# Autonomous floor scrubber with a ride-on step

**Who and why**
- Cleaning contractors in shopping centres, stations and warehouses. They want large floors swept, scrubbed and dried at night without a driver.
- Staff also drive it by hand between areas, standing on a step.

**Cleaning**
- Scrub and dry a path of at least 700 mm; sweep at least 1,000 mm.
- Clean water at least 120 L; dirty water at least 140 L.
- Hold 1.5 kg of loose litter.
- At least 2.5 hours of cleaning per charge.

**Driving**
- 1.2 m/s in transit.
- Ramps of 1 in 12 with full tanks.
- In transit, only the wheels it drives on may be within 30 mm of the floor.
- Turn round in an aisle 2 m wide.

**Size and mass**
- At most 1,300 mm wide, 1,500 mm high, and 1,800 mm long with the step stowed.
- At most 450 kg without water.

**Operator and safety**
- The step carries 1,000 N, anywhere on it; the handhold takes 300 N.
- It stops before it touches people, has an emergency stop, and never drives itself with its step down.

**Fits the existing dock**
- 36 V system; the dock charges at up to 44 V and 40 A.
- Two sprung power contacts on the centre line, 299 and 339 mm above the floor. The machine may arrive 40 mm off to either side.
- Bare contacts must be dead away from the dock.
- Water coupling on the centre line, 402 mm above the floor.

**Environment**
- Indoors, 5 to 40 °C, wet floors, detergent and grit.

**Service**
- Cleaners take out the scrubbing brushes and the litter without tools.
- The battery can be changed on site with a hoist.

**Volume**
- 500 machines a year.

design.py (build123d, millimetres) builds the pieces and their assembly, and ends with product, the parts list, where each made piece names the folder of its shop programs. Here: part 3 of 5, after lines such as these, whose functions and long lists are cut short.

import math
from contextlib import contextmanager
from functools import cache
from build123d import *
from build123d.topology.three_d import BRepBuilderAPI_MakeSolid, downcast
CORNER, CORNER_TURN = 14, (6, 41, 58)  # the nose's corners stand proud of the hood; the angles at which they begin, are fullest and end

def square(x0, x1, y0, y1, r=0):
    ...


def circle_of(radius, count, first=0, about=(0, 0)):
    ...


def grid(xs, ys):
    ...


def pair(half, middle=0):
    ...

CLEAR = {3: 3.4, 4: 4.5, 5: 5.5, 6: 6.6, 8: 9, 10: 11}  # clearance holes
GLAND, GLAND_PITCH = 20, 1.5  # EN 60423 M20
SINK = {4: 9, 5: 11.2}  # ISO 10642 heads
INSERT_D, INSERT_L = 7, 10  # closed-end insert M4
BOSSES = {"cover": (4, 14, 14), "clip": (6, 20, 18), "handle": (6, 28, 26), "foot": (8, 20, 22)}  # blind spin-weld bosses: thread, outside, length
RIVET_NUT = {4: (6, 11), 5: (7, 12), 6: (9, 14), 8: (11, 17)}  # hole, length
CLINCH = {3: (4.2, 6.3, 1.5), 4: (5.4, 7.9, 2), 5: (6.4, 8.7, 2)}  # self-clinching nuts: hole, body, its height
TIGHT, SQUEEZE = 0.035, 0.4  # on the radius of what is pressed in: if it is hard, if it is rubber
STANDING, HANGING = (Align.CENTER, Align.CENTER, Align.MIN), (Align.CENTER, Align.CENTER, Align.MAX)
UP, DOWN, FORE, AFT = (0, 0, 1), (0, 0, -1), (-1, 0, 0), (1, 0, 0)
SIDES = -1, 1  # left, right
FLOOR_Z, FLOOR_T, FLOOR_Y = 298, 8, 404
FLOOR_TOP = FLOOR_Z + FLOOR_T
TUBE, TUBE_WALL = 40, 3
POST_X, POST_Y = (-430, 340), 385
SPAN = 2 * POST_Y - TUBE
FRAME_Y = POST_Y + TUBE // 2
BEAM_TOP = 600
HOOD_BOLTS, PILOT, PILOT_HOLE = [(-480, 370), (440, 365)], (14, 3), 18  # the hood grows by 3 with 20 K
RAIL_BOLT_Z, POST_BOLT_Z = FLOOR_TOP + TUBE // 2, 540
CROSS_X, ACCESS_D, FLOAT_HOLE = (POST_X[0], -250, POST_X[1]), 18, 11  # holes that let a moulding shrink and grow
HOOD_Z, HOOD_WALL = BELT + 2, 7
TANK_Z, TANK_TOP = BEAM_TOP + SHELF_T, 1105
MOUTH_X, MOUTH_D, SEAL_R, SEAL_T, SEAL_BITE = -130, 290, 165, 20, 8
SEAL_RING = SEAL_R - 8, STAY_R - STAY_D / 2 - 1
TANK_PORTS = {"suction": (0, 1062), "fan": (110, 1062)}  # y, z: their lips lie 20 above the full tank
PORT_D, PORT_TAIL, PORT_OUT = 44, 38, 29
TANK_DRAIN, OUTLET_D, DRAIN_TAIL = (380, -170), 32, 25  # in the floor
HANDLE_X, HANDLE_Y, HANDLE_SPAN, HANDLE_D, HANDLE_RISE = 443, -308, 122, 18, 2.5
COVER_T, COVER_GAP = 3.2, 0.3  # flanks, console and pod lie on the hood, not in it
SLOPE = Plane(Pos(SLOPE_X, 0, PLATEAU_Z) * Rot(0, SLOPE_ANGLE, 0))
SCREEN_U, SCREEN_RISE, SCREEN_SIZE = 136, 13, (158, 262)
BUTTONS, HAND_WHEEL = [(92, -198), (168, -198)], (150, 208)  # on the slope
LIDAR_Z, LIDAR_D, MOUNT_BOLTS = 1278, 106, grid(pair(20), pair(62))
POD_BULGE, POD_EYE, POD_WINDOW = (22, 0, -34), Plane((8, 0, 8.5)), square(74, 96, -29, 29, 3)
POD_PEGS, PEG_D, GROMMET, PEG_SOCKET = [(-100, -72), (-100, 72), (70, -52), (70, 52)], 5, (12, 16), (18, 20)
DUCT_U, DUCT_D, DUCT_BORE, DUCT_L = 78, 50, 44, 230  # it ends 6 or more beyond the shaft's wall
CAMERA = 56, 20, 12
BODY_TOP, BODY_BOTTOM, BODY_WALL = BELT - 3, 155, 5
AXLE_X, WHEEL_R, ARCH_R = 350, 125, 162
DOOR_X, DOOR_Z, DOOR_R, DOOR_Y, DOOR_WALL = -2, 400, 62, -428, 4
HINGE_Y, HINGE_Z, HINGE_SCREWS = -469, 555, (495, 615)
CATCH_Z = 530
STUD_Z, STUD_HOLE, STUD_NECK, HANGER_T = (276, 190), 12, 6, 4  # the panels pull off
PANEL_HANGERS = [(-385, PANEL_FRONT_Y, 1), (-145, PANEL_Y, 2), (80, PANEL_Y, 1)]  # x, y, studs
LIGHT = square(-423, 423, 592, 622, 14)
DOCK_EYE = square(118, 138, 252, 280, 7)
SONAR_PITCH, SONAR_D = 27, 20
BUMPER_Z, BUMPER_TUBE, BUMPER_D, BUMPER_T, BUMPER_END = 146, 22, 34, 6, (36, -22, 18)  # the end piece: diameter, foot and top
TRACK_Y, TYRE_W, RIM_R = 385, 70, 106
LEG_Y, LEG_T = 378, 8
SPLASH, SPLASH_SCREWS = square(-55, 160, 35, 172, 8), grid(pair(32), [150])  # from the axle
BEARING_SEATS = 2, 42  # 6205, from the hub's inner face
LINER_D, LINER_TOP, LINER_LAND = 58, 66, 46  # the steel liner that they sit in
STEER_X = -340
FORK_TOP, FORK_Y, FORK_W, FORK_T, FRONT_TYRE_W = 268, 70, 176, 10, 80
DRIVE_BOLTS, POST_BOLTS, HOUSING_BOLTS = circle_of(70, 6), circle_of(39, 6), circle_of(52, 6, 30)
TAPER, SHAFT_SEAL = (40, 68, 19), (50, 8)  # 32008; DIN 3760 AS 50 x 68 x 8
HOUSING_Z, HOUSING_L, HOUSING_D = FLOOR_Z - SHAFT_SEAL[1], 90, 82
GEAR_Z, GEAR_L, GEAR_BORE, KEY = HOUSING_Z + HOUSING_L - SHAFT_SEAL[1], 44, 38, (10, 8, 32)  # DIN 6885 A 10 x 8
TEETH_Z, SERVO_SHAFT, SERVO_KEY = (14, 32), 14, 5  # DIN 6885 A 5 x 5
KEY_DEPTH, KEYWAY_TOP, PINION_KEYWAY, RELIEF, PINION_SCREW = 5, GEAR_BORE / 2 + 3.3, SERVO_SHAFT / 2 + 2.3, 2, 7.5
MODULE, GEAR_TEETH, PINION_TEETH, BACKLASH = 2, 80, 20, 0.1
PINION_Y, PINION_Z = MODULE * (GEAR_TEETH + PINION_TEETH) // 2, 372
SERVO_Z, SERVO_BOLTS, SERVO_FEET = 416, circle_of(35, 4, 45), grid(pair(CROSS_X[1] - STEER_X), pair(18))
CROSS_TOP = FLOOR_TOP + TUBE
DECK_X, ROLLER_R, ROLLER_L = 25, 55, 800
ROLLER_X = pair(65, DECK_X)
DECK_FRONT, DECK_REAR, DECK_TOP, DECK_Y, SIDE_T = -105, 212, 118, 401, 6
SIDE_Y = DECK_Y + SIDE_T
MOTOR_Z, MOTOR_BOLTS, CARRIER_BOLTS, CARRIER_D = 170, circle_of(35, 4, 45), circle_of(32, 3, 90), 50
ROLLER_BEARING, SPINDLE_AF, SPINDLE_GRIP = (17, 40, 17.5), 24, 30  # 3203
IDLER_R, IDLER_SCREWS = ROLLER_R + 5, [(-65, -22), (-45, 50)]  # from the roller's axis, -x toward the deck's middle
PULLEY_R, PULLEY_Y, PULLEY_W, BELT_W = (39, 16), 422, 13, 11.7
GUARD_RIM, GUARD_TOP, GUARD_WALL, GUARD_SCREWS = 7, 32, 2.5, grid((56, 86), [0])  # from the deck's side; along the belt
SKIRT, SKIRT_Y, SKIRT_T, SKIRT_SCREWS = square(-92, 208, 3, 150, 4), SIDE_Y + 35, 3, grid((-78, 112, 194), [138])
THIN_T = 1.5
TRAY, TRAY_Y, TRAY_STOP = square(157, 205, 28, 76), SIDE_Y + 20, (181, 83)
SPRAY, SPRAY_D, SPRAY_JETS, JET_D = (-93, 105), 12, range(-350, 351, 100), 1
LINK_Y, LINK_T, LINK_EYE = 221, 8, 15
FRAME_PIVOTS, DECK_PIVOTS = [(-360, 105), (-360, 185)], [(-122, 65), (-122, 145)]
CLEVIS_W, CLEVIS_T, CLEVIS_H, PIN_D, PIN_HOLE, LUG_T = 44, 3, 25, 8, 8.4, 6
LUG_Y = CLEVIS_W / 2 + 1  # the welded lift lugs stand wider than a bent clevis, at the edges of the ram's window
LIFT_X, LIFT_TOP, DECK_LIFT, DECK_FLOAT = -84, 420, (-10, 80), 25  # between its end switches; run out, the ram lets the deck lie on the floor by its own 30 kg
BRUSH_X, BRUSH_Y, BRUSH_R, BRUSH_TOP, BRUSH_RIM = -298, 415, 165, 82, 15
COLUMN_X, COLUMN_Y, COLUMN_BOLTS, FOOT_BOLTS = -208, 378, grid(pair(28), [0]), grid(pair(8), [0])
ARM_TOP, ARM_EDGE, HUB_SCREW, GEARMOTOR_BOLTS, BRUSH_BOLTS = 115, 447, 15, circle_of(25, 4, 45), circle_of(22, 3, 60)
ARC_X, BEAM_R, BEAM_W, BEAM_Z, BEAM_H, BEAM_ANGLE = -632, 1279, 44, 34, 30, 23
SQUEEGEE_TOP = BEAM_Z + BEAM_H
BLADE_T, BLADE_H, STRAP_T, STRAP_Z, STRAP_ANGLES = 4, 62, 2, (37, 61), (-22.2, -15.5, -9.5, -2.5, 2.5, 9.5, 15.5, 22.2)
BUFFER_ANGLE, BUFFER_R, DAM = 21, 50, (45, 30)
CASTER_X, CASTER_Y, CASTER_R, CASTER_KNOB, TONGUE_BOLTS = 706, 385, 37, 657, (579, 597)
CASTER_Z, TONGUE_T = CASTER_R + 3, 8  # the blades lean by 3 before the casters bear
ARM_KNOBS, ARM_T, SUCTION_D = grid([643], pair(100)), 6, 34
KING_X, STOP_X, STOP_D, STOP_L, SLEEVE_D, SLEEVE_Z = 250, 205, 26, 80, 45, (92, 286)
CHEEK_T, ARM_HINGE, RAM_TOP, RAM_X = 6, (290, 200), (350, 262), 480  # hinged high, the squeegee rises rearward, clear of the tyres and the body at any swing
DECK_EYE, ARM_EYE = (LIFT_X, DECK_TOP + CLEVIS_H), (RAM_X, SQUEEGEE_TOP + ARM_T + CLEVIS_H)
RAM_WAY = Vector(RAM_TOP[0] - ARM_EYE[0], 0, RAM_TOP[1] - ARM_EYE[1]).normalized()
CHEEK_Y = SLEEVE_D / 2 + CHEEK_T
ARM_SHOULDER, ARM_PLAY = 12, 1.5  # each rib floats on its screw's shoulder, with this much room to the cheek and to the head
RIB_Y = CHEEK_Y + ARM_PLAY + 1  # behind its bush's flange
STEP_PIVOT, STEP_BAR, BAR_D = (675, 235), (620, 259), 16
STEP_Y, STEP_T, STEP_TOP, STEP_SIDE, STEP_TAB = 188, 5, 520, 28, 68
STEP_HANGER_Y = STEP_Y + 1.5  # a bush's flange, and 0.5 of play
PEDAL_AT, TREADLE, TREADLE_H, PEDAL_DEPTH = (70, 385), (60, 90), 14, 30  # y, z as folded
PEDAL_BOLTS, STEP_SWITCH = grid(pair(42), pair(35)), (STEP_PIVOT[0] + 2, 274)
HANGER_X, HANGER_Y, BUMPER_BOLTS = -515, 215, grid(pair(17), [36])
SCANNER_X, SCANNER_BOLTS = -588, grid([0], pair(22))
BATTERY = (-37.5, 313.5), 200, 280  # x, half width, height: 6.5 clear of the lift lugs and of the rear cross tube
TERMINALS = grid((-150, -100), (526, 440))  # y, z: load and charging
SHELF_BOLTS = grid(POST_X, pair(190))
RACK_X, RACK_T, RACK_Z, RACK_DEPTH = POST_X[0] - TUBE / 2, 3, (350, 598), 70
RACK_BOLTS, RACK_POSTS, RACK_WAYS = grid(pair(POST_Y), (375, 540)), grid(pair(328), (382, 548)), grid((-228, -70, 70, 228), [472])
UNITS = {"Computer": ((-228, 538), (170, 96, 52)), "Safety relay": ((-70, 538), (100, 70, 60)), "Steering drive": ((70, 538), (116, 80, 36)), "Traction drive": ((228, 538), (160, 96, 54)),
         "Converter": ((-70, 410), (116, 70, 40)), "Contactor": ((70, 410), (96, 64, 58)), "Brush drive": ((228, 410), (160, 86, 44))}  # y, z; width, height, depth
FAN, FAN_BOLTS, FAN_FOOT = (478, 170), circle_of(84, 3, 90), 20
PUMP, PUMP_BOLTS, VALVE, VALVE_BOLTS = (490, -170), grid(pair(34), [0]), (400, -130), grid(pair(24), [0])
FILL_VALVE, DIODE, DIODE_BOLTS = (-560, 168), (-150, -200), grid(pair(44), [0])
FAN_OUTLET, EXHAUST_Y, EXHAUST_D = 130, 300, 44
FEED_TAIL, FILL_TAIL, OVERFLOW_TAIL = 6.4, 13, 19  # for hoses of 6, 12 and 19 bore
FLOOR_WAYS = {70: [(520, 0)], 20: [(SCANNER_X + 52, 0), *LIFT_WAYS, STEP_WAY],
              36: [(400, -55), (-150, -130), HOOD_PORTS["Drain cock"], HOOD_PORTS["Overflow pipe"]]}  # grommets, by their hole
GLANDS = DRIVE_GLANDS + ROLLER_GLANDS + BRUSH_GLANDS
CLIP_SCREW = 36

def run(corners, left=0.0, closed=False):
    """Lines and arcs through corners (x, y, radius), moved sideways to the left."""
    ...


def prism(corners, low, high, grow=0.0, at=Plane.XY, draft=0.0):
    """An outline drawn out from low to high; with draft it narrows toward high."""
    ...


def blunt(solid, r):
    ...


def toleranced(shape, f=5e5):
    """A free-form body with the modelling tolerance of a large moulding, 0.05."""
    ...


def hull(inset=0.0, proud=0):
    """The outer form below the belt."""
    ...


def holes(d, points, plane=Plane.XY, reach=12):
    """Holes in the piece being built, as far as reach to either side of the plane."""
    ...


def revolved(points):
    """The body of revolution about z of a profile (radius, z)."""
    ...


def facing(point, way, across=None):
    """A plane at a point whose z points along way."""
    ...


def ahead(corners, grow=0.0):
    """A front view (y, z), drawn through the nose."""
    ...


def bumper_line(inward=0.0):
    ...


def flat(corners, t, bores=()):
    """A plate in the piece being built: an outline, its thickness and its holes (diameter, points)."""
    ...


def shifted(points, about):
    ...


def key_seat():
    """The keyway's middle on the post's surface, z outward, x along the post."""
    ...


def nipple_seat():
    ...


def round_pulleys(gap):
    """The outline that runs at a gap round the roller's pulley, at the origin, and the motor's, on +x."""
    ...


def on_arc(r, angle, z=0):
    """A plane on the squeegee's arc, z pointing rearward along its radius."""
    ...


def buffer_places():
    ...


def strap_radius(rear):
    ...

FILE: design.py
@cache
def make_lid_seal():
    with BuildPart() as seal:
        with BuildSketch():
            Circle(SEAL_RING[1])
            Circle(SEAL_RING[0], mode=Mode.SUBTRACT)
        extrude(amount=SEAL_T)
    return seal.part


# ================================================================ bought parts, drawn simply
def body_of(points, bores=(), reach=12):
    """A round bought part from its profile (radius, z), with holes (diameter, points)."""
    with BuildPart() as part:
        add(revolved(points))
        for d, places in bores:
            holes(d, places, reach=reach)
    return part.part


def socketed(points, key, top, depth):
    with BuildPart() as screw:
        add(revolved(points))
        with BuildSketch(Plane.XY.offset(top)):
            RegularPolygon(key / 2, 6, major_radius=False)
        extrude(amount=-depth, mode=Mode.SUBTRACT)
    return screw.part


def shank(d, length):
    return [(0, -length), (0.4 * d, -length), (d / 2, 0.1 * d - length)]


@cache
def make_cap_screw(d, length):
    head, key = {3: (5.5, 2.5), 4: (7, 3), 5: (8.5, 4), 6: (10, 5), 8: (13, 6)}[d]
    return socketed(shank(d, length) + [(d / 2, 0), (head / 2, 0), (head / 2, 0.9 * d), (head / 2 - 0.1 * d, d), (0, d)], key, d, 0.55 * d)


@cache
def make_button_screw(d, length):
    head, key = {4: (7.6, 2.5), 5: (9.5, 3), 6: (10.5, 4), 10: (17.5, 6)}[d]
    return socketed(shank(d, length) + [(d / 2, 0), (head / 2, 0), (head / 2, 0.08 * d), (0.42 * head, 0.3 * d), (0.65 * key, 0.55 * d), (0, 0.55 * d)], key, 0.55 * d, 0.33 * d)


@cache
def make_sunk_screw(d, length):
    return socketed(shank(d, length) + [(d / 2, (d - SINK[d]) / 2), (SINK[d] / 2, 0), (0, 0)], d / 2 + 0.5, 0, 0.44 * d)


@cache
def make_set_screw(d, length):
    return socketed(shank(d, length) + [(d / 2, 0), (0, 0)], d / 2, 0, 0.45 * d)


@cache
def make_shoulder_screw(d, length):
    thread, reach, head, high, key = {8: (6, 11, 13, 5.5, 4), 12: (10, 16, 18, 9, 6)}[d]
    r = d / 2 - 0.01
    return socketed(shank(thread, length + reach) + [(thread / 2, -length), (r, -length), (r, 0), (head / 2, 0), (head / 2, high - 1), (head / 2 - 1, high), (0, high)], key, high, 0.55 * high)


@cache
def make_thumb_screw():
    return body_of(shank(6, 12) + [(3, 0), (12, 0), (12, 4.5), (11.5, 5), (0, 5)])


@cache
def make_rivet_nut(d):
    """As it goes in; setting it folds its shank behind the wall"""
    r, length = RIVET_NUT[d][0] / 2 + TIGHT, RIVET_NUT[d][1]
    return body_of([(d / 2, -length), (r, -length), (r, 0), (d / 2 + 0.2, 0), (d / 2 + 0.2, 1.25 * d - length), (d / 2, 1.25 * d - length)])


@cache
def make_clinch_nut(d):
    hole, body, high = CLINCH[d]
    return body_of([(d / 2, -0.9), (hole / 2, -0.9), (hole / 2, 0), (body / 2, 0), (body / 2, high), (d / 2, high)])


@cache
def make_ball_stud():
    r, through_ = STUD_NECK / 2, HANGER_T + 3
    return body_of(shank(5, 12) + [(2.5, 0), (5.5, 0), (5.5, 1), (r, 1), (r, through_), (r + 0.7, through_ + 1.5), (r + 0.7, through_ + 3), (r - 1, through_ + 6), (0, through_ + 6)])


@cache
def make_stud_grommet():
    r, low = STUD_HOLE / 2 + SQUEEZE, -HANGER_T
    return body_of([(STUD_NECK / 2, low - 1), (r - 0.6, low - 1), (r + 0.3, low), (r, low), (r, 0), (r + 2.5, 0), (r + 2.5, 1), (STUD_NECK / 2, 1)])


@cache
def make_gland():
    with BuildPart() as gland:
        with BuildSketch():
            RegularPolygon(12, 6, major_radius=False)
        extrude(amount=5)
        add(revolved([(0, -FLOOR_T), (GLAND / 2, -FLOOR_T), (GLAND / 2, 9), (12, 9), (12, 21), (8, 26), (0, 26)]))
        holes(12.2, [(0, 0)], reach=27)
    return gland.part


@cache
def make_nut(d, flats, high, collar=0):
    with BuildPart() as nut:
        with BuildSketch():
            RegularPolygon(flats / 2, 6, major_radius=False)
        extrude(amount=high)
        Cylinder(0.47 * flats, high + collar, align=STANDING)
        holes(d, [(0, 0)], reach=high + collar + 1)
    return nut.part


@cache
def make_ring(bore, outside, wide):
    return body_of([(bore / 2, 0), (outside / 2, 0), (outside / 2, wide), (bore / 2, wide)])


@cache
def make_taper_ring(seat, play=0.0):
    """Cone or cup of the 32008, by the diameter of its seat; the cone's back is at z = 0, and its rollers are part of it"""
    return body_of([(seat / 2, 0), (31 + play, 0), (26 + play, TAPER[2]), (seat / 2, TAPER[2])])


@cache
def make_bush(bore, outside, length, flange, t):
    return body_of([(bore / 2 + 0.03, -t), (flange / 2, -t), (flange / 2, 0), (outside / 2 + TIGHT, 0), (outside / 2 + TIGHT, length), (bore / 2 + 0.03, length)])


@cache
def make_grommet(hole):
    r, low = hole / 2 + SQUEEZE, -FLOOR_T
    return body_of([(r - 2.4, low - 2), (r - 0.6, low - 2), (r + 0.6, low), (r, low), (r, 0), (r + 3, 0), (r + 3, 2), (r - 1.4, 2), (r - 2.4, 1)])


@cache
def make_tube_plug():
    """It ends in an upright buffer, along x."""
    r, (d, low, high) = BUMPER_TUBE / 2 - 2 + SQUEEZE, BUMPER_END
    with BuildPart() as plug:
        add(revolved([(0, -14), (r - 1, -14), (r, -12), (r, 0), (BUMPER_D / 2 - 3, 0), (BUMPER_D / 2 - 3, d / 2), (0, d / 2)]))
        add(blunt(Solid.make_cylinder(d / 2, high - low, facing((low, 0, d / 2 + 1), AFT)), 3))
    return plug.part


@cache
def make_insert():
    return body_of([(0, -INSERT_L), (INSERT_D / 2 + TIGHT, -INSERT_L), (INSERT_D / 2 + TIGHT, 0), (2, 0), (2, 1 - INSERT_L), (0, 1 - INSERT_L)])


@cache
def make_shaft_seal():
    (d, wide), r = SHAFT_SEAL, TAPER[1] / 2 + 0.15
    return body_of([(d / 2 + 2, 0), (r, 0), (r, wide), (d / 2 + 3, wide), (d / 2 + 3, wide - 1.5), (d / 2 - 0.3, wide / 2 + 0.5), (d / 2 - 0.3, wide / 2 - 0.5), (d / 2 + 2, 1.5)])


@cache
def make_grease_nipple():
    return body_of(shank(6, 5.5) + [(3, 0), (4, 0), (4, 3), (2.4, 3), (2.4, 6), (3.25, 7.5), (2, 10), (0, 10)])

@cache
def make_spacer(d, flats, length):
    with BuildPart() as spacer:
        with BuildSketch():
            RegularPolygon(flats / 2, 6, major_radius=False)
        extrude(amount=length)
        Cylinder(d / 2, d + 2, align=HANGING)
        holes(d, [(0, 0, length)], reach=min(2 * d + 2, length - 2))
    return spacer.part


@cache
def make_key():
    with BuildPart() as key:
        with BuildSketch():
            SlotOverall(KEY[2], KEY[0])
        extrude(amount=KEY[1])
    return key.part


@cache
def make_shaft(d, inside, outside):
    """A motor's shaft, with a flat for the set screw."""
    with BuildPart() as shaft:
        add(revolved([(0, -inside), (d / 2 - 0.01, -inside), (d / 2 - 0.01, outside), (0, outside)]))
        add(prism(square(d / 2 - 1, d, -d, d), outside - 22, outside + 1), mode=Mode.SUBTRACT)
    return shaft.part


@cache
def make_servo_shaft():
    with BuildPart() as shaft:
        add(revolved([(0, -20), (SERVO_SHAFT / 2 - 0.01, -20), (SERVO_SHAFT / 2 - 0.01, 42), (0, 42)]))
        with BuildSketch(Plane((0, 0, 26), UP, AFT)):
            SlotOverall(30, SERVO_KEY)
        extrude(amount=SERVO_SHAFT / 2 + 2)
    return shaft.part


@cache
def make_motor(d, length, spigot, shaft, thread, bolt_r):
    """A round motor or gearmotor, its face on z = 0 and its body below."""
    r = d / 2
    return body_of([(0, -length), (r - 6, -length), (r - 1, 5 - length), (r - 1, -28), (r, -28), (r, 0), (spigot / 2, 0), (spigot / 2, 3), (shaft / 2 + 0.02, 3), (shaft / 2 + 0.02, -20.1), (0, -20.1)],
                   [(thread, circle_of(bolt_r, 4, 45))])


@cache
def make_servo():
    with BuildPart() as servo:
        add(prism(square(-31, 31, -31, 31, 5), -62, 0) + prism(square(-30, 30, -30, 30, 8), -140, -62))
        add(revolved([(0, -165), (27, -165), (27, 0), (25, 0), (25, 3), (0, 3)]))
        holes(SERVO_SHAFT + 0.04, [(0, 0)], reach=20.1)
        holes(5, SERVO_BOLTS)
    return servo.part


@cache
def make_traction_motor():
    y = FORK_Y - FORK_T
    return body_of([(0, -20), (25, -20), (25, y - 11), (80, y - 11), (80, y), (54, y), (54, 126), (46, 128), (46, 146), (42, 150), (0, 150)], [(8, [(*p, y) for p in DRIVE_BOLTS])])


@cache
def make_traction_hub():
    half = FRONT_TYRE_W / 2
    return body_of([(0, -half), (40, -half), (48, 8 - half), (88, 8 - half), (92, -half), (100, -half), (100, half), (25.03, half), (25.03, -20.2), (0, -20.2)])


@cache
def make_traction_tyre():
    half = FRONT_TYRE_W / 2
    return body_of([(100, -half), (WHEEL_R - 10, -half), (WHEEL_R - 3, 3 - half), (WHEEL_R, 12 - half), (WHEEL_R, half - 12), (WHEEL_R - 3, half - 3), (WHEEL_R - 10, half), (100, half)])


@cache
def make_hub_cap():
    return body_of([(24, -5), (25.4, -5), (26 + SQUEEZE, -3.5), (26 + SQUEEZE, 0), (31, 0), (31, 2), (28, 4), (0, 4), (0, 1), (24, 1)])


@cache
def make_roller_brush():
    with BuildPart() as brush:
        Cylinder(ROLLER_R, ROLLER_L)
        with BuildSketch(*[Plane.XY.offset(z) for z in pair(ROLLER_L / 2)]):
            RegularPolygon(SPINDLE_AF / 2 + 0.15, 6, major_radius=False)
        extrude(amount=SPINDLE_GRIP + 0.2, both=True, mode=Mode.SUBTRACT)
    return brush.part


@cache
def make_pulley(r, bore):
    with BuildPart() as pulley:
        add(revolved([(bore / 2, 0), (r, 0), (r, PULLEY_W), (bore / 2, PULLEY_W)]))
        holes(5, [(0, PULLEY_W / 2)], Plane.YZ.offset(r), r)
    return pulley.part


@cache
def make_belt():
    with BuildPart() as belt:
        extrude(Face(round_pulleys(3), [round_pulleys(0)]), BELT_W, dir=UP)
    return belt.part


def eyed(points):
    """A part of a linear actuator, along z, with its eye across y at the origin."""
    with BuildPart() as part:
        add(revolved(points))
        Cylinder(10, CLEVIS_W - 0.2, rotation=(90, 0, 0))
        holes(PIN_D + 0.1, [(0, 0)], Plane.XZ, CLEVIS_W)
    return part.part


@cache
def make_ram_case():
    return eyed([(0, 0), (8, 0), (8, -13), (19, -13), (21, -15), (21, -170), (19, -172), (11.05, -172), (11.05, -45), (0, -45)])


@cache
def make_ram_rod():
    return eyed([(0, 0), (8, 0), (8, 13), (11, 15), (11, 145), (0, 145)])


@cache
def make_column_case():
    with BuildPart() as case:
        add(prism(square(-36, 36, -20, 20, 4), -7, 0) + prism(square(-20, 20, -20, 20, 4), -140, -7))
        add(prism(square(-14.05, 14.05, -14.05, 14.05), -141, -20), mode=Mode.SUBTRACT)
        holes(CLEAR[6], COLUMN_BOLTS)
    return case.part


@cache
def make_column_slide():
    with BuildPart() as slide:
        Box(28, 28, 120, align=STANDING)
        holes(6, FOOT_BOLTS, reach=14)
    return slide.part


@cache
def make_side_brush():
    rim = BRUSH_RIM - BRUSH_TOP
    return body_of([(0, 0), (36, 0), (44, -6), (45, -22), (100, -36), (BRUSH_R, rim + 4), (BRUSH_R, rim), (BRUSH_R - 8, rim), (95, -46), (40, -34), (0, -34)], [(5, BRUSH_BOLTS)], 14)


@cache
def make_star_knob(stud):
    with BuildPart() as knob:
        add(revolved(shank(8, stud) + [(4, 0), (7, 0), (7, 10), (16, 13), (16, 21), (13, 24), (0, 24)]))
        holes(12, circle_of(18, 5), Plane.XY.offset(20))
    return knob.part


@cache
def make_caster_wheel():
    half = CLEVIS_W / 2 - 0.5
    return body_of([(4.1, -half), (9, -half), (9, -11), (25, -11), (26, -14), (CASTER_R - 4, -14), (CASTER_R, -9), (CASTER_R, 9), (CASTER_R - 4, 14), (26, 14), (25, 11), (9, 11), (9, half), (4.1, half)])


@cache
def make_dam():
    return body_of([(0, -DAM[1]), (DAM[0] / 2, -DAM[1]), (DAM[0] / 2, 0), (5, 0), (5, 11), (4, 12), (0, 12)])


@cache
def make_suction_elbow():
    with BuildPart() as elbow:
        add(revolved([(14, -20), (SUCTION_D / 2 - 0.5, -20), (SUCTION_D / 2 + SQUEEZE, -17), (SUCTION_D / 2 + SQUEEZE, 0), (20, 0), (20, 10), (14, 10)]))
        with BuildSketch(Plane.XY.offset(10)):
            Circle(20)
            Circle(14, mode=Mode.SUBTRACT)
        revolve(axis=Axis((-45, 0, 10), (0, -1, 0)), revolution_arc=60)
    return elbow.part


@cache
def make_tank_elbow(d, tail, inside):
    """A weld-in fitting; it reaches inside the tank, and its hose tail turns along -y."""
    with BuildPart() as elbow:
        Cylinder(d / 2 + 5, 4, align=STANDING)
        for wall, mode in ((0, Mode.ADD), (3, Mode.SUBTRACT)):
            add(Solid.make_cylinder(d / 2 - 1.5 * wall, inside + PORT_OUT + d / 2 + 1 - 1.5 * wall, Plane.XY.offset(-inside)), mode=mode)
            add(Solid.make_cylinder(tail / 2 - wall, 60, facing((0, 0, PORT_OUT), (0, -1, 0))), mode=mode)
    return elbow.part


@cache
def make_basket():
    r = MOUTH_D / 2 - 3
    with BuildPart() as basket:
        add(revolved([(0, -130), (r - 12, -130), (r, 0), (r + 13, 0), (r + 13, 1.5), (r - 1.5, 1.5), (r - 13.5, -128.5), (0, -128.5)]))
        holes(60, [(0, TANK_PORTS["suction"][1] - TANK_TOP)], Plane.YZ.offset(r), 20)
        holes(9, circle_of(50, 8) + circle_of(100, 16), Plane.XY.offset(-130), 3)
    return basket.part


@cache
def make_tank_fitting(tail, inside=14):
    bore = min(tail / 2 - 1, 8)
    return body_of([(bore, -inside), (10, -inside), (10, 0), (15, 0), (15, 26), (tail / 2, 26), (tail / 2, 42), (bore, 42)])


@cache
def make_tank_cock(tail):
    """It ends flush with the tank's floor."""
    with BuildPart() as cock:
        add(make_tank_fitting(tail, HOOD_WALL))
        add(Solid.make_cylinder(4, 10, facing((12, 0, 16), AFT)) + prism(square(20, 24, -16, 16, 1), 11, 21))
    return cock.part


@cache
def make_tank_boss(kind):
    """As spun into its hole; the hood's feet have a pilot."""
    d, outside, length = BOSSES[kind]
    (r, high), bottom = (PILOT[0] / 2, PILOT[1]), [(d / 2, 3 - length), (0, 3 - length), (0, -length), (outside / 2 + TIGHT, -length), (outside / 2 + TIGHT, 0)]
    return body_of(bottom + ([(r, 0), (r, high - 1.5), (r - 1.5, high), (d / 2, high)] if kind == "foot" else [(d / 2, 0)]))


@cache
def make_peg_socket():
    (outside, length), (bore, depth) = PEG_SOCKET, GROMMET
    return body_of([(0, -length), (outside / 2 + TIGHT, -length), (outside / 2 + TIGHT, 0), (bore / 2, 0), (bore / 2, -depth), (0, -depth)])


@cache
def make_level_switch(rod):
    return body_of([(0, -rod), (6, -rod), (7, 2 - rod), (7, 3), (14, 3), (14, 14), (0, 14)])


@cache
def make_tank_grommet():
    r, bore = 10 + SQUEEZE, 7 - SQUEEZE
    return body_of([(bore, -11), (r - 1, -11), (r, -9), (r, 0), (14, 0), (14, 3), (bore, 3)])


@cache
def make_filler():
    return body_of([(21, -16), (25, -16), (25, 2), (31, 2), (31, 20), (28, 23), (0, 23), (0, 19), (21, 19)])


@cache
def make_hose_clip():
    with BuildPart() as clip:
        with BuildSketch(Plane.XZ):
            with Locations((0, 26)):
                Circle(24.5)
                Circle(22 - TIGHT, mode=Mode.SUBTRACT)
                Rectangle(36, 30, align=(Align.CENTER, Align.MIN), mode=Mode.SUBTRACT)
            with Locations((18, 1.75)):
                Rectangle(56, 3.5)
        extrude(amount=9, both=True)
        holes(CLEAR[6], [(CLIP_SCREW, 0)], reach=4)
    return clip.part


@cache
def make_drain_nozzle():
    r = DRAIN_TAIL / 2
    return body_of([(r - 2, -60), (r, -60), (r, -30), (22, -22), (22, 30), (24, 30), (24, 52), (21, 55), (0, 55), (0, 50), (17, 50), (17, -20), (r - 2, -28)])


@cache
def make_fan():
    with BuildPart() as fan:
        add(revolved([(0, 0), (95, 0), (95, 4), (54, 4), (54, 85), (72, 95), (72, 168), (66, 174), (19, 174), (19, 200), (16, 200), (16, 150), (0, 150)]))
        add(Solid.make_cylinder(19, 55, facing((0, 45, FAN_OUTLET), (0, 1, 0))))
        holes(CLEAR[6], FAN_BOLTS, reach=5)
    return fan.part


@cache
def make_exhaust():
    """About the fan's axis: it leads the damp air out under the floor."""
    line = Wire([Plane.YZ * e for e in run([(78, FAN_OUTLET, 0), (EXHAUST_Y - FAN[1], FAN_OUTLET, 28), (EXHAUST_Y - FAN[1], -45, 0)])])
    with BuildPart() as exhaust:
        with BuildSketch(Plane(line @ 0, z_dir=line % 0)):
            Circle(EXHAUST_D / 2)
            Circle(19 - SQUEEZE, mode=Mode.SUBTRACT)
        sweep(path=line)
    return exhaust.part


@cache
def make_bobbin():
    return body_of([(3, 0), (10, 0), (10, FAN_FOOT), (3, FAN_FOOT), (3, FAN_FOOT - 8), (0, FAN_FOOT - 8), (0, 8), (3, 8)])


@cache
def make_pump():
    with BuildPart() as pump:
        flat(square(-42, 42, -35, 35, 5), 4, [(CLEAR[5], PUMP_BOLTS)])
        add(prism(square(-24, 24, -30, 30), 4, 20) + Solid.make_cylinder(28, 110, facing((0, 65, 40), (0, -1, 0))) + prism(square(-36, 36, -85, -45, 6), 8, 76))
        add(Solid.make_cylinder(FEED_TAIL / 2, 110, facing((-55, -65, 42), AFT)))
    return pump.part


@cache
def make_valve(tail):
    with BuildPart() as valve:
        flat(square(-32, 32, -16, 16, 4), 4, [(CLEAR[5], VALVE_BOLTS)])
        add(prism(square(-15, 15, -16, 16, 3), 4, 72) + Solid.make_cylinder(tail / 2, 64, facing((0, -32, 34), (0, 1, 0))))
    return valve.part


@cache
def make_dock_diode():
    with BuildPart() as diode:
        flat(square(-52, 52, -22, 22, 4), 4, [(CLEAR[5], DIODE_BOLTS)])
        add(prism(square(-35, 35, -20, 20, 3), 4, 34))
    return diode.part


@cache
def make_pedal():
    """Its flange lies under the tread, z downward; the treadle stands up through it."""
    (wide, long), u = TREADLE, PEDAL_BOLTS[-1][0]
    with BuildPart() as pedal:
        flat(square(*pair(u + 7), *pair(long / 2 + 6), 6), 4, [(CLEAR[5], PEDAL_BOLTS)])
        add(prism(square(*pair(wide / 2 + 3), *pair(long / 2 + 3), 6), 4, PEDAL_DEPTH))
        add(prism(square(*pair(wide / 2), *pair(long / 2), 6), -STEP_T - TREADLE_H, 0))
    return pedal.part


@cache
def make_proximity_switch():
    return body_of([(0, -LINK_T), (6, -LINK_T), (6, 28), (4, 32), (0, 32)])


@cache
def make_battery():
    (x0, x1), half, high = BATTERY
    with BuildPart() as battery:
        with BuildSketch(Plane.YZ):
            with Locations((0, high / 2)):
                RectangleRounded(2 * half, high, 6)
        extrude(amount=x1 - x0)
        add([Solid.make_cylinder(11, 14, facing((0, y, z - FLOOR_TOP), FORE)) for y, z in TERMINALS])
        for x in pair(110, (x1 - x0) / 2):  # two sunk lifting bars, for a hoist's hooks
            add(prism(square(*pair(30, x), -60, 60, 10), high - 35, high), mode=Mode.SUBTRACT)
            add(Solid.make_cylinder(6, 124, facing((x, -62, high - 8), (0, 1, 0))))
    return battery.part


@cache
def make_unit(name):
    """A sealed electronic unit on its base plate, with a row of plugs toward the cable ways."""
    (_, z), (wide, high, deep) = UNITS[name]
    with BuildPart() as unit:
        flat(square(*pair(wide / 2), *pair(high / 2), 3), 3, [(CLEAR[4], grid(pair(wide / 2 - 6), [0]))])
        add(prism(square(*pair(wide / 2 - 13), *pair(high / 2 - 1), 3), 3, deep))
        with Locations(*[(x, math.copysign(high / 2, RACK_WAYS[0][1] - z), 28) for x in pair(wide / 6)]):
            Box(wide / 5, 8, 14)
    return unit.part


@cache
def make_scanner():
    with BuildPart() as scanner:
        add(prism(square(-31, 31, -31, 31, 8), -48, 0) + revolved([(0, -104), (26, -104), (30, -100), (30, -48), (0, -48)]))
        holes(5, SCANNER_BOLTS)
    return scanner.part


@cache
def make_lidar():
    r = LIDAR_D / 2
    return body_of([(0, 0), (r, 0), (r, 17), (r - 4, 17), (r - 4, 51), (r, 51), (r, 70), (r - 2, 72), (0, 72)], [(6, [(0, 0)])])


@cache
def make_camera():
    with BuildPart() as camera:
        Box(*CAMERA, align=HANGING)
        holes(8, grid((-17, 0, 17), [0]), reach=0.6)
    return camera.part


@cache
def make_upper_camera():
    """A plug that sits in the cable duct, with a hooded window."""
    (low, left, _), _, (high, right, _), _ = POD_WINDOW
    with BuildPart() as camera:
        add(revolved([(0, -34), (DUCT_BORE / 2 + SQUEEZE, -34), (DUCT_BORE / 2 + SQUEEZE, -1.5), (DUCT_BORE / 2 - 4, -0.3), (0, -0.3)]))
        add(prism(square(-30, -13, -30, 30), -35, 0), mode=Mode.SUBTRACT)
        add(prism(square(low - DUCT_U + 1, high - DUCT_U - 1, left + 1, right - 1, 2), -0.3, 1.5))
        add(prism(square(-1, 13, -15, 15, 2), -10, 2), mode=Mode.SUBTRACT)
    return camera.part


@cache
def make_peg_grommet():
    r, bore, length = GROMMET[0] / 2 + SQUEEZE, PEG_D / 2 - SQUEEZE, GROMMET[1]
    return body_of([(0, -length), (r, -length), (r, 0), (bore, 0), (bore, 3 - length), (0, 3 - length)])


@cache
def make_sonar():
    with BuildPart() as sonar:
        with BuildSketch():
            SlotOverall(58, 32)
        extrude(amount=4)
        with Locations(*grid(pair(SONAR_PITCH / 2), [0])):
            Cylinder(SONAR_D / 2 + SQUEEZE, 8, align=HANGING)
        add([make_ring(17, 22, 2).moved(Pos(x, 0, 3)) for x in pair(SONAR_PITCH / 2)], mode=Mode.SUBTRACT)
    return sonar.part


@cache
def make_cliff_sensor():
    with BuildPart() as sensor:
        flat(square(-105, 105, -30, 30, 24), 4)
        Cylinder(SONAR_D / 2, 20, align=HANGING)
    return sensor.part


def in_window(window, play=0.5):
    """The outline of what is glued into a window of the nose: it stands on the lower edge, and is free above and at each side."""
    (left, low, r), _, (right, high, _), _ = window
    return square(left + play, right - play, low, high - play, r)


@cache
def make_dock_eye():
    with BuildPart() as sensor:
        add(prism(in_window(DOCK_EYE), -674, -650, at=Plane.YZ))
    return sensor.part


@cache
def make_light_bar():
    front, back = hull(0, CORNER), hull(BODY_WALL, CORNER)
    with BuildPart() as bar:
        add(front & ahead(in_window(LIGHT)))
        add(back, mode=Mode.SUBTRACT)
    return toleranced(bar.part)


@cache
def make_safety_edge():
    line = bumper_line()
    with BuildPart() as edge:
        with BuildSketch(Plane(line @ 0, UP, line % 0)):
            Circle(BUMPER_D / 2)
            Circle(BUMPER_TUBE / 2, mode=Mode.SUBTRACT)
            Rectangle(10, BUMPER_D, align=(Align.CENTER, Align.MAX), mode=Mode.SUBTRACT)
        sweep(path=line)
    return edge.part


@cache
def make_panel_part(d, below, head):
    """A switch or socket with a threaded barrel; head is its profile above the panel."""
    return body_of([(0, -below), (d / 2, -below), (d / 2, 0), *head, (0, head[-1][1])])


def make_stop_button():
    return make_panel_part(22, 40, ((15, 0), (15, 8), (11, 10), (11, 15), (20, 17), (20, 24), (17, 28), (9, 30)))


def make_push_button():
    return make_panel_part(22, 28, ((12.5, 0), (12.5, 1.5), (9.5, 2.5), (9.5, 1.5)))


def make_fill_port():
    return body_of([(5, -34), (FILL_TAIL / 2, -34), (FILL_TAIL / 2, -16), (15, -16), (15, 0), (20, 0), (20, 1.5), (17, 1.5), (13, -6), (5, -6)])


def make_charge_socket():
    return make_panel_part(40, 40, ((28, 0), (28, 16), (25, 19)))


@cache
def make_turn_switch(wide, high):
    with BuildPart() as switch:
        add(make_panel_part(22, 30, ((14, 0), (14, 5), (8, 7))))
        add(prism(square(*pair(wide / 2), -2.5, 2.5, 2), 7, high))
    return switch.part


@cache
def make_encoder():
    return body_of([(0, -34), (17, -34), (17, -COVER_T), (11, -COVER_T), (11, 9), (5.02, 9), (5.02, -20.1), (0, -20.1)])


@cache
def make_hand_wheel():
    with BuildPart() as wheel:
        add(revolved([(5, 0), (14, 0), (16, 32), (0, 34), (0, 16.5), (5, 16.5)]))
        holes(5, [(0, 8)], Plane.YZ.offset(10), 6)
        add(revolved([(54, 24), (57, 20), (65, 20), (68, 24), (68, 32), (65, 36), (57, 36), (54, 32)]))
        with PolarLocations(34, 3, 240):
            with Locations((0, 0, 28)):
                Box(46, 16, 7)
    return wheel.part


@cache
def make_spinner():
    return body_of([(0, 0), (5, 0), (5, 18), (11, 21), (14, 27), (14, 32), (11, 38), (5, 41), (0, 41)])


@cache
def make_screen():
    with BuildPart() as screen:
        flat(square(*pair(SCREEN_SIZE[0] / 2), *pair(SCREEN_SIZE[1] / 2), 9), 2)
        add(prism(square(-62, 62, -116, 116, 4), -20, 0))
    return screen.part


@cache
def make_grab_handle():
    half = HANDLE_SPAN / 2
    line = Wire([Plane.XZ * e for e in run([(-half, 0, 0), (-half, 46, 20), (half, 46, 20), (half, 0, 0)])])
    with BuildPart() as handle:
        with BuildSketch(Plane((-half, 0, 0))):
            Circle(HANDLE_D / 2)
        sweep(path=line)
        holes(CLEAR[6], grid(pair(half), [0]))
        holes(10.6, grid(pair(half), [0]), Plane.XY.offset(40), 30)
    return toleranced(handle.part)


def hinge_leaf(points, knuckles, screw_x, plane_y):
    """Half of the door's cranked hinge, about its pin."""
    with BuildPart() as leaf:
        add(prism([(*p, 0) for p in points], -75, 75))
        Cylinder(3.7, 150, mode=Mode.SUBTRACT)
        add(knuckles)
        holes(CLEAR[5], [(screw_x, z - HINGE_Z) for z in HINGE_SCREWS], Plane.XZ.offset(-plane_y), 4)
    return leaf.part


def knuckle(low, high, side):
    return [Solid.make_cylinder(3.5, high - low, Plane.XY.offset(low)), prism(square(side * 0.5, side * 2.5, 0, 6), low, high)]


@cache
def make_hinge_fixed():
    y = -FRAME_Y - HINGE_Y
    return hinge_leaf([(0.5, 2), (2.5, 2), (2.5, y), (36, y), (36, y + 2), (0.5, y + 2)], knuckle(-75, -25.1, 1) + knuckle(25.1, 75, 1) + [Solid.make_cylinder(1.5, 60, Plane.XY.offset(-30))], 24.5, y)


@cache
def make_hinge_moving():
    y = DOOR_Y - HINGE_Y
    leaf = hinge_leaf([(-0.5, 2), (-0.5, y + 2), (-36, y + 2), (-36, y), (-2.5, y), (-2.5, 2)], knuckle(-25, 25, -1), -25.5, y)
    with BuildPart() as moving:
        add(leaf)
        holes(3.06, [(0, 0)], reach=30)
    return moving.part


@cache
def make_door_catch():
    with BuildPart() as catch:
        flat(square(-37, 12, -24, 24, 3), 26, [(CLEAR[4], grid([0], pair(16)))])
    return catch.part


@cache
def make_sunk_disc(d, outside, high):
    return body_of([(CLEAR[d] / 2, 0), (outside / 2, 0), (outside / 2, high), (SINK[d] / 2, high), (CLEAR[d] / 2, high + (CLEAR[d] - SINK[d]) / 2)])


@cache
def make_end_cap():
    return body_of([(SPRAY_D / 2 - TIGHT, -10), (8, -10), (8, 2), (0, 2), (0, 0), (SPRAY_D / 2 - TIGHT, 0)])


@cache
def make_spray_elbow():
    with BuildPart() as elbow:
        add(revolved([(SPRAY_D / 2 - TIGHT, -10), (8, -10), (8, 16), (0, 16), (0, 13), (4.5, 13), (4.5, 0), (SPRAY_D / 2 - TIGHT, 0)]))
        add(Solid.make_cylinder(FEED_TAIL / 2, 18, facing((0, 5, 8), (0, 1, 0))))
        add(Solid.make_cylinder(FEED_TAIL / 2 - 1, 24, facing((0, 0, 8), (0, 1, 0))), mode=Mode.SUBTRACT)
    return elbow.part


# ================================================================ where each copy goes, in the order of assembly
AT, BODIES, JOINS, STEPS = {}, {"frame": []}, [], [[]]
HOME, HAND, ROLLERS = Pos(0, 0, 0), {-1: "left", 1: "right"}, {-1: "front roller", 1: "rear roller"}
LINKS = {f"{row} {HAND[side]} link": (side, *ends) for row, ends in zip(("lower", "upper"), zip(FRAME_PIVOTS, DECK_PIVOTS)) for side in SIDES}
HINGE, WHEEL_SEAT = (DOOR_X - 2.5, HINGE_Y, HINGE_Z), Plane(SLOPE * Pos(*HAND_WHEEL))


def placed(piece, place, body):
    AT.setdefault(piece, []).append(place.location if isinstance(place, Plane) else place)
    BODIES.setdefault(body, []).append(name := f"{piece}-{len(AT[piece])}")
    return name


def step(names, way, travel):
    STEPS[-1].append({"put": names, "from": [round(v, 4) + 0.0 for v in way], "travel": travel} if way and STEPS[-1] else {"put": names})


def fit(piece, places, way=None, body="frame", travel=120, join=None, to=()):
    """Puts copies on, coming from way (along their own z if left out), and joins each to the copies named."""
    places = places if isinstance(places, list) else [places]
    names, ways = [placed(piece, p, body) for p in places], [tuple(round(v, 4) for v in way or Plane(AT[piece][i - len(places)]).z_dir) for i in range(len(places))]
    for one in dict.fromkeys(ways):
        step([n for n, w in zip(names, ways) if w == one], one, travel)
    JOINS.extend([n, other, join] for n in names for other in ([to] if isinstance(to, str) else to))
    return names if len(names) > 1 else names[0]


def unit(parts, way, travel=120):
    """The parts (piece, place, body) of one bought unit go on together."""
    step(names := [placed(*part) for part in parts], way, travel)
    return names


@contextmanager
def aside(name, way, travel):
    """What is fitted within is built on the bench, and then put on as one."""
    STEPS.append([])
    yield
    steps = STEPS.pop()
    STEPS[-1].append({"group": name, "steps": steps})
    step(["@" + name], way, travel)


def screws(d, length, places, body="frame", kind="Cap", travel=0):
    """A screw without a lock nut goes in with medium thread locker."""
    return fit(f"{kind} screw M{d}x{length}", places, None, body, travel or length + 10)


def rivet_nuts(d, places, wall, body="frame"):
    fit(f"Rivet nut M{d}", places, None, body, 30, "crimp", wall)


def bosses(piece, places, tank):
    names = [fit(piece, seat, travel=40) for seat in places]
    JOINS.extend([tank, name, "weld"] for name in names)
    return names


def via(*moves):
    """The last step's way has bends: these moves follow its first, from its place outward."""
    last = STEPS[-1][-1]
    first = Vector(last.pop("from")) * last.pop("travel")
    last["path"] = [[round(v, 2) for v in move] for move in (first, *moves)]


def spots(points, plane):
    return [Plane(plane * Pos(*p)) for p in points]


def up(z):
    return Plane.XY.offset(z)


def under(points, z):
    return [facing((*p, z), DOWN) for p in points]


def out(side):
    return 0, side, 0


def beside(side, x, y, z):
    """A plane on the left or right, z pointing outward and y up."""
    return facing((x, side * y, z), out(side), (-side, 0, 0))


def upright(side, y, t):
    """For a plate that is drawn in side view, with its inner face at y."""
    return Plane.XZ.offset(y if side < 0 else -y - t)


def front_view(x, y=0, z=0):
    return facing((x, y, z), FORE, (0, -1, 0))


def back_of(plane, depth):
    return Plane(plane * Pos(0, 0, -depth) * Rot(180, 0, 0))


def half_turned(plane):
    return Plane(plane * Rot(0, 0, 180))


def bearing(name, place, inner_body, outer_body, way, seat):
    inner, outer = unit([(name + " inner ring", place, inner_body), (name + " outer ring", place, outer_body)], way, 60)
    JOINS.append([outer, seat, "press"])
    return inner


def pin(seat, length, body, slotted=()):
    """A shoulder screw across a fork; its nut is tight on the shoulder, and leaves the fork free. In slotted plates it lies at the slots' lower end."""
    fit(f"Shoulder screw 8x{length}", seat.offset(length / 2), None, body, 110, "rests", slotted)
    fit("Washer M6", back_of(seat, length / 2), body=body, travel=30)
    fit("Lock nut M6", back_of(seat, length / 2 + 1.6), body=body, travel=30)


def pivot_screw(seat, t, body, shoulder=10):
    """A shoulder screw in a tapped plate of thickness t, locked by a thin nut."""
    fit(f"Shoulder screw 12x{shoulder}", seat.offset(shoulder), body=body, travel=35)
    fit("Thin nut M10", back_of(seat, t), body=body, travel=14)


def level_switch(piece, seat, tank, travel):
    fit(piece, seat, travel=travel, join="press", to=fit("Tank grommet", seat, travel=30, join="press", to=tank))


def sonar(piece, seat, cover):
    rings = [("Sonar ring", seat * Pos(x, 0, 3), "frame") for x in pair(SONAR_PITCH / 2)]
    JOINS.append([unit([(piece, seat, "frame")] + rings, seat.z_dir, 30)[0], cover, "press"])


def catch_seats():
    return [facing((POST_X[0] + TUBE / 2, -POST_Y, z), AFT) for z in pair(16, CATCH_Z)]


def fit_frame():
    """The frame is MIG welded in a jig, then powder coated."""
    floor = fit("Floor", HOME)
    for side in SIDES:
        front = fit("Front post", Pos(POST_X[0], side * POST_Y, FLOOR_TOP), join="weld", to=floor)
        rear = fit("Rear post", Pos(POST_X[1], side * POST_Y, FLOOR_TOP) * Rot(0, 0, 90 + 90 * side), join="weld", to=floor)
        fit("Side rail", facing((POST_X[0] + TUBE / 2, side * POST_Y, RAIL_BOLT_Z), AFT, out(side)), UP, travel=400, join="weld", to=[floor, front, rear])
    for x, ends in zip(CROSS_X, ("Front post", "Side rail", "Rear post")):
        fit("Cross tube", facing((x, -SPAN / 2, RAIL_BOLT_Z), out(1), FORE), UP, travel=400, join="weld", to=[floor, ends + "-1", ends + "-2"])
    for x, post in zip(POST_X, ("Front post", "Rear post")):
        fit("Top beam", facing((x, -SPAN / 2, BEAM_TOP - TUBE / 2), out(1), UP), UP, join="weld", to=[post + "-1", post + "-2"])
    for i, side in enumerate(SIDES, 1):
        fit(HAND[side].title() + " bearer", HOME, join="weld", to=[f"Front post-{i}", f"Rear post-{i}"])
    fit("Lift lug", [upright(side, LUG_Y, LUG_T) * Pos(LIFT_X, FLOOR_TOP) for side in SIDES], UP, travel=400, join="weld", to=floor)
    fit("King pin", Pos(KING_X, 0, FLOOR_Z), DOWN, join="weld", to=floor)
    fit("Stop pin", Pos(STOP_X, 0, FLOOR_TOP - 1), DOWN, join="weld", to=floor)
    fit("Axle leg", [Pos(AXLE_X, side * LEG_Y, WHEEL_R) * Rot(0, 0, 90 - 90 * side) for side in SIDES], DOWN, travel=250, join="weld", to=floor)
    fit("Link hanger", [upright(side, LINK_Y - LINK_T, LINK_T) for side in SIDES], DOWN, travel=250, join="weld", to=floor)
    fit("Bumper hanger", [Pos(HANGER_X, side * HANGER_Y, BUMPER_Z + BUMPER_T / 2) * Rot(0, 0, 90 - 90 * side) for side in SIDES], DOWN, travel=250, join="weld", to=floor)
    panel_hangers = [(fit("Long panel hanger" if count > 1 else "Panel hanger", Pos(x, side * (y - 2), FLOOR_Z) * Rot(0, 0, 90 - 90 * side), DOWN, travel=250, join="weld", to=floor),
                      [beside(side, x, y - 2, z) for z in STUD_Z[:count]]) for side in SIDES for x, y, count in PANEL_HANGERS]
    hangers = fit("Step hanger", [upright(side, STEP_HANGER_Y, LINK_T) for side in SIDES], DOWN, travel=250, join="weld", to=floor)
    fit("Step bar", beside(1, STEP_BAR[0], 0, STEP_BAR[1]), travel=450, join="weld", to=hangers)
    for side, hanger in zip(SIDES, hangers):
        fit("Pivot bush", beside(side, STEP_PIVOT[0], STEP_HANGER_Y, STEP_PIVOT[1]), out(-side), travel=20, join="press", to=hanger)
    for d, points in FLOOR_WAYS.items():
        fit(f"Grommet {d}", spots(points, up(FLOOR_TOP)), travel=20, join="press", to=floor)
    fit("Cable gland", spots(GLANDS, up(FLOOR_TOP)), travel=30)
    for hanger, seats in panel_hangers:
        fit("Stud grommet", seats, travel=20, join="press", to=hanger)
    for i, side in enumerate(SIDES):
        rivet_nuts(8, spots(shifted(SERVO_FEET[2 * i:2 * i + 2], (STEER_X, PINION_Y)), up(CROSS_TOP)), f"Cross tube-{i + 1}")
        rivet_nuts(5, spots(SHELF_BOLTS[2 * i:2 * i + 2], up(BEAM_TOP)), f"Top beam-{i + 1}")
        rivet_nuts(6, [front_view(RACK_X, *p) for p in RACK_BOLTS[2 * i:2 * i + 2]], f"Front post-{i + 1}")
    rivet_nuts(4, catch_seats(), "Front post-1")


def fit_wheels():
    """Rear wheels."""
    for side in SIDES:
        wheel, hub_face = HAND[side] + " wheel", beside(side, AXLE_X, TRACK_Y, WHEEL_R)
        fit("Splash guard", upright(side, LEG_Y, SKIRT_T) * Pos(AXLE_X, WHEEL_R), out(side))
        screws(6, 10, [beside(side, x, LEG_Y + SKIRT_T, z) for x, z in shifted(SPLASH_SCREWS, (AXLE_X, WHEEL_R))], kind="Button")
        fit("Stub axle", beside(side, AXLE_X, LEG_Y, WHEEL_R))
        fit("Lock nut M20", back_of(beside(side, AXLE_X, LEG_Y, WHEEL_R), LEG_T), travel=60)
        with aside(wheel, out(side), 120):
            liner = fit("Hub liner", hub_face, body=wheel)
            hub = fit("Wheel hub", hub_face, body=wheel, join="overmould", to=liner)
            fit("Tyre", hub_face, body=wheel, join="overmould", to=hub)
            bearing("Wheel bearing", hub_face.offset(BEARING_SEATS[0]), "frame", wheel, out(-side), liner)
            fit("Wheel spacer", hub_face.offset(BEARING_SEATS[0] + 15))
            bearing("Wheel bearing", hub_face.offset(BEARING_SEATS[1]), "frame", wheel, out(side), liner)
        fit("Washer 10x32", hub_face.offset(BEARING_SEATS[1] + 15))
        screws(10, 16, hub_face.offset(BEARING_SEATS[1] + 17.5), kind="Button")
        fit("Hub cap", hub_face.offset(LINER_TOP), body=wheel, join="press", to=liner)

def fit_steering():
    """Steering and traction. The bearings are packed with grease, and the seals keep their cones in until the post comes."""
    steer, axle = Plane((STEER_X, 0, 0)), beside(1, STEER_X, 0, WHEEL_R)
    with aside("steering bearing", UP, 400):
        housing = fit("Steering housing", steer.offset(HOUSING_Z))
        for way, seal in ((DOWN, steer.offset(HOUSING_Z)), (UP, back_of(steer, -HOUSING_Z - HOUSING_L))):
            bearing("Steering bearing", seal.offset(SHAFT_SEAL[1]), "fork", "frame", way, housing)
            fit("Shaft seal", seal, way, travel=30, join="press", to=housing)
        fit("Grease nipple", Plane(steer.offset(HOUSING_Z).location * nipple_seat().location), travel=20)
    screws(8, 20, under(shifted(HOUSING_BOLTS, (STEER_X, 0)), FLOOR_Z))
    with aside("drive wheel", DOWN, 350):
        fit("Fork", steer, body="fork")
        fit("Steering post", steer.offset(FORK_TOP), body="fork")
        screws(8, 20, spots(POST_BOLTS, steer.offset(FORK_TOP + 12)), "fork")
        unit([("Traction motor", axle, "fork"), ("Traction hub", axle, "front wheel"), ("Traction tyre", axle, "front wheel")], out(-1), 230)
        screws(8, 20, spots(DRIVE_BOLTS, axle.offset(FORK_Y)), "fork")
    fit("Key", steer.offset(FORK_TOP).location * key_seat().offset(-KEY_DEPTH).location, body="fork", travel=30)
    fit("Steering gear", steer.offset(GEAR_Z), body="fork")
    fit("Shaft nut", steer.offset(GEAR_Z + GEAR_L), body="fork")
    servo = Plane((STEER_X, PINION_Y, 0))
    mesh = Plane(servo * Rot(0, 0, 180 / PINION_TEETH))
    with aside("steering drive", UP, 100):
        fit("Servo bracket", servo.offset(CROSS_TOP))
        unit([("Steering servo", back_of(servo, -SERVO_Z), "frame"), ("Steering servo shaft", back_of(mesh, -SERVO_Z), "pinion")], UP)
        screws(5, 16, spots(SERVO_BOLTS, back_of(servo, 6 - SERVO_Z)))
        fit("Pinion", mesh.offset(PINION_Z), DOWN, "pinion")
        screws(4, 6, facing(mesh.from_local_coords((SERVO_SHAFT / 2 + 8, 0, PINION_Z + PINION_SCREW)), mesh.x_dir), "pinion", "Set")
    via((60, 0, 0), (0, 0, 300))
    fit("Washer M8", spots(SERVO_FEET, servo.offset(CROSS_TOP + 6)), travel=20)
    via((0, 90, 0), (60, 0, 0))
    screws(8, 25, spots(SERVO_FEET, servo.offset(CROSS_TOP + 7.6)))
    via((0, 90, 0), (60, 0, 0))


def fit_squeegee():
    """Squeegee."""
    king = Plane((KING_X, 0, 0))
    with aside("swivel", DOWN, 260):
        sleeve = fit("Swivel sleeve", king.offset(SLEEVE_Z[0]), body="swivel")
        for side in SIDES:
            fit("Swivel cheek", upright(side, SLEEVE_D / 2, CHEEK_T), out(side), "swivel", join="weld", to=sleeve)
        fit("Swivel bush", king.offset(SLEEVE_Z[0]), DOWN, "swivel", 40, "press", sleeve)
        fit("Swivel bush", back_of(king, -SLEEVE_Z[1]), UP, "swivel", 40, "press", sleeve)
    fit("Washer 10x32", back_of(king, 2.2 - SLEEVE_Z[0]))
    screws(10, 16, back_of(king, 4.7 - SLEEVE_Z[0]), kind="Button")
    unit([(piece, facing((x, 0, z), RAM_WAY, Vector(0, 1, 0).cross(RAM_WAY)), body) for piece, (x, z), body in (("Short ram case", RAM_TOP, "squeegee ram"), ("Short ram rod", ARM_EYE, "squeegee rod"))], -RAM_WAY, 300)
    pin(beside(-1, RAM_TOP[0], 0, RAM_TOP[1]), 60, "swivel", ["Swivel cheek-1", "Swivel cheek-2"])
    with aside("squeegee arm", DOWN, 160):
        arm = fit("Squeegee arm", up(SQUEEGEE_TOP), body="squeegee")
        ribs = fit("Arm rib", [upright(side, RIB_Y, LINK_T) for side in SIDES], UP, "squeegee", join="weld", to=arm)
        fit("Arm clevis", Pos(RAM_X, 0, SQUEEGEE_TOP + ARM_T), body="squeegee", join="weld", to=arm)
        for side, rib in zip(SIDES, ribs):
            fit("Pivot bush", beside(side, ARM_HINGE[0], RIB_Y, ARM_HINGE[1]), out(-side), "squeegee", 20, "press", rib)
    for side in SIDES:
        pivot_screw(beside(side, ARM_HINGE[0], CHEEK_Y, ARM_HINGE[1]), CHEEK_T, "swivel", ARM_SHOULDER)
    pin(beside(-1, ARM_EYE[0], 0, ARM_EYE[1]), 50, "squeegee")
    with aside("squeegee", AFT, 300):
        beam = fit("Squeegee beam", HOME, body="squeegee")
        fit("Channel dam", spots(buffer_places(), up(BEAM_Z)), DOWN, "squeegee", 30)
        for name, way in (("Front", FORE), ("Rear", AFT)):
            fit(name + " blade", HOME, way, "squeegee")
            fit(name + " strap", HOME, way, "squeegee")
        screws(5, 65, [on_arc(strap_radius(True) + STRAP_T, angle, sum(STRAP_Z) / 2) for angle in STRAP_ANGLES], "squeegee")
        fit("Lock nut M5", [back_of(on_arc(strap_radius(False), angle, sum(STRAP_Z) / 2), 0) for angle in STRAP_ANGLES], body="squeegee", travel=20)
        fit("Suction elbow", Pos(ARC_X + BEAM_R, 0, SQUEEGEE_TOP), body="squeegee", join="press", to=beam)
        for side, point in zip(SIDES, buffer_places()):
            fit("Buffer roller", Pos(*point, SQUEEGEE_TOP + 0.5), body=HAND[side] + " buffer")
            fit("Shoulder screw 12x25", Pos(*point, SQUEEGEE_TOP + 25), body="squeegee", travel=50)
            centre = Plane((0, side * CASTER_Y, 0))
            fit("Caster tongue", centre.offset(SQUEEGEE_TOP), body="squeegee")
            screws(6, 20, spots(grid(TONGUE_BOLTS, [0]), centre.offset(SQUEEGEE_TOP + TONGUE_T)), "squeegee")
            fit("Caster fork", centre, body="squeegee")
            fit("Caster knob", Pos(CASTER_KNOB, side * CASTER_Y, SQUEEGEE_TOP + TONGUE_T + CLEVIS_T), body="squeegee", travel=40)
            fit("Caster wheel", axle := beside(side, CASTER_X, CASTER_Y, CASTER_Z), AFT, HAND[side] + " caster")
            pin(axle, 50, "squeegee")
    fit("Star knob", spots(ARM_KNOBS, up(SQUEEGEE_TOP + ARM_T)), body="squeegee", travel=40)


def roller_end(name, seat, piece):
    """A spindle in its bearing and carrier, screwed to the plate whose inner face is the seat."""
    with aside(f"{piece.lower()} of the {name}", seat.z_dir, 60):
        ring = bearing("Roller bearing", seat, name, "deck", -seat.z_dir, fit("Bearing carrier", seat, body="deck"))
        fit(piece, seat, -seat.z_dir, name, 60, "press", ring)
    screws(5, 10, spots(CARRIER_BOLTS, seat.offset(SIDE_T + 5)), "deck")


def fit_deck():
    """Scrub deck: TIG welded stainless, powder coated; the front roller is driven from the left, the rear one from the right.
    With the skirt folded up, two thumb screws free a roller and one the tray."""
    with aside("deck", DOWN, 300):
        hood = fit("Deck hood", HOME, body="deck")
        plates = [fit(HAND[side].title() + " deck side", upright(side, DECK_Y, SIDE_T), out(side), "deck", join="weld", to=hood) for side in SIDES]
        fit("Deck lug", [upright(side, LINK_Y - LINK_T, LINK_T) for side in SIDES], FORE, "deck", join="weld", to=hood)
        fit("Deck clevis", Pos(LIFT_X, 0, DECK_TOP), body="deck", join="weld", to=hood)
        spray = facing((SPRAY[0], 0, SPRAY[1]), out(1), (ROLLER_X[0] - SPRAY[0], 0, ROLLER_R - SPRAY[1]))
        bar = fit("Spray bar", spray, body="deck", travel=850, join="weld", to=plates)
        fit("End cap", spray.offset(SIDE_Y + 12), body="deck", join="crimp", to=bar)
        fit("Spray elbow", beside(-1, SPRAY[0], SIDE_Y + 12, SPRAY[1]), body="deck", join="crimp", to=bar)
        fit("Litter tray", HOME, out(1), "deck", 900)
        for (driven, name), x in zip(ROLLERS.items(), ROLLER_X):
            roller_end(name, beside(driven, x, DECK_Y, ROLLER_R), "Drive spindle")
            fit("Roller brush", beside(driven, x, 0, ROLLER_R), out(-driven), name, 900)
            with aside("idler of the " + name, out(-driven), 60):
                fit("Idler plate", idler := beside(-driven, x, SIDE_Y, ROLLER_R), body="deck")
                roller_end(name, idler, "Idler spindle")
            fit("Thumb screw", spots(IDLER_SCREWS, idler.offset(SIDE_T)), body="deck", travel=30)
            face, motor = beside(driven, DECK_X, DECK_Y, MOTOR_Z), name + " motor"
            unit([("Roller motor", face, "deck"), ("Roller motor shaft", face, motor)], out(-driven), 60)
            screws(6, 16, spots(MOTOR_BOLTS, face.offset(SIDE_T)), "deck")
            for piece, place, body, r in (("Roller pulley", half_turned(beside(driven, x, PULLEY_Y, ROLLER_R)), name, ROLLER_BEARING[0] / 2), ("Motor pulley", face.offset(PULLEY_Y - DECK_Y), motor, 5)):
                fit(piece, place, body=body, travel=40)
                screws(5, 8, facing(place.from_local_coords((r + 8, 0, PULLEY_W / 2)), place.x_dir), body, "Set", 40)
            line = facing((x, driven * SIDE_Y, ROLLER_R), out(driven), (DECK_X - x, 0, MOTOR_Z - ROLLER_R))
            fit("Belt", line.offset(PULLEY_Y - SIDE_Y + (PULLEY_W - BELT_W) / 2), body="deck", travel=40)
            fit("Belt guard", line, body="deck", travel=50)
            screws(4, 8, spots(GUARD_SCREWS, line.offset(GUARD_WALL)), "deck", travel=50)
        for side in SIDES:
            fit("Spacer M6x20", stop := beside(side, TRAY_STOP[0], SIDE_Y, TRAY_STOP[1]), body="deck", travel=30)
            fit("Thumb screw", stop.offset(TRAY_Y - SIDE_Y), body="deck", travel=30)
            fit("Spacer M6x35", [beside(side, x, SIDE_Y, z) for x, z in SKIRT_SCREWS], body="deck", travel=30)
            fit("Skirt", upright(side, SKIRT_Y, SKIRT_T), out(side), "deck", 30)
            fit("Skirt strap", upright(side, SKIRT_Y + SKIRT_T, THIN_T), out(side), "deck", 30)
            screws(6, 16, [beside(side, x, SKIRT_Y + SKIRT_T + THIN_T, z) for x, z in SKIRT_SCREWS], "deck", "Button")
    for name, (side, fixed, moving) in LINKS.items():
        with aside(name, out(side), 60):
            link = fit("Deck link", upright(side, LINK_Y + 1, LINK_T) * Pos(fixed) * Rot(0, 0, math.degrees(math.atan2(moving[1] - fixed[1], moving[0] - fixed[0]))), body=name)
            fit("Pivot bush", [beside(side, x, LINK_Y + 1, z) for x, z in (fixed, moving)], out(-side), name, 20, "press", link)
        for (x, z), body in ((fixed, "frame"), (moving, "deck")):
            pivot_screw(beside(side, x, LINK_Y, z), LINK_T, body)
    unit([("Ram case", Pos(LIFT_X, 0, LIFT_TOP), "deck ram"), ("Ram rod", Pos(LIFT_X, 0, DECK_EYE[1]), "deck rod")], UP, 550)
    pin(beside(-1, LIFT_X, 0, LIFT_TOP), 60, "frame", ["Lift lug-1", "Lift lug-2"])
    pin(beside(-1, DECK_EYE[0], 0, DECK_EYE[1]), 50, "deck")
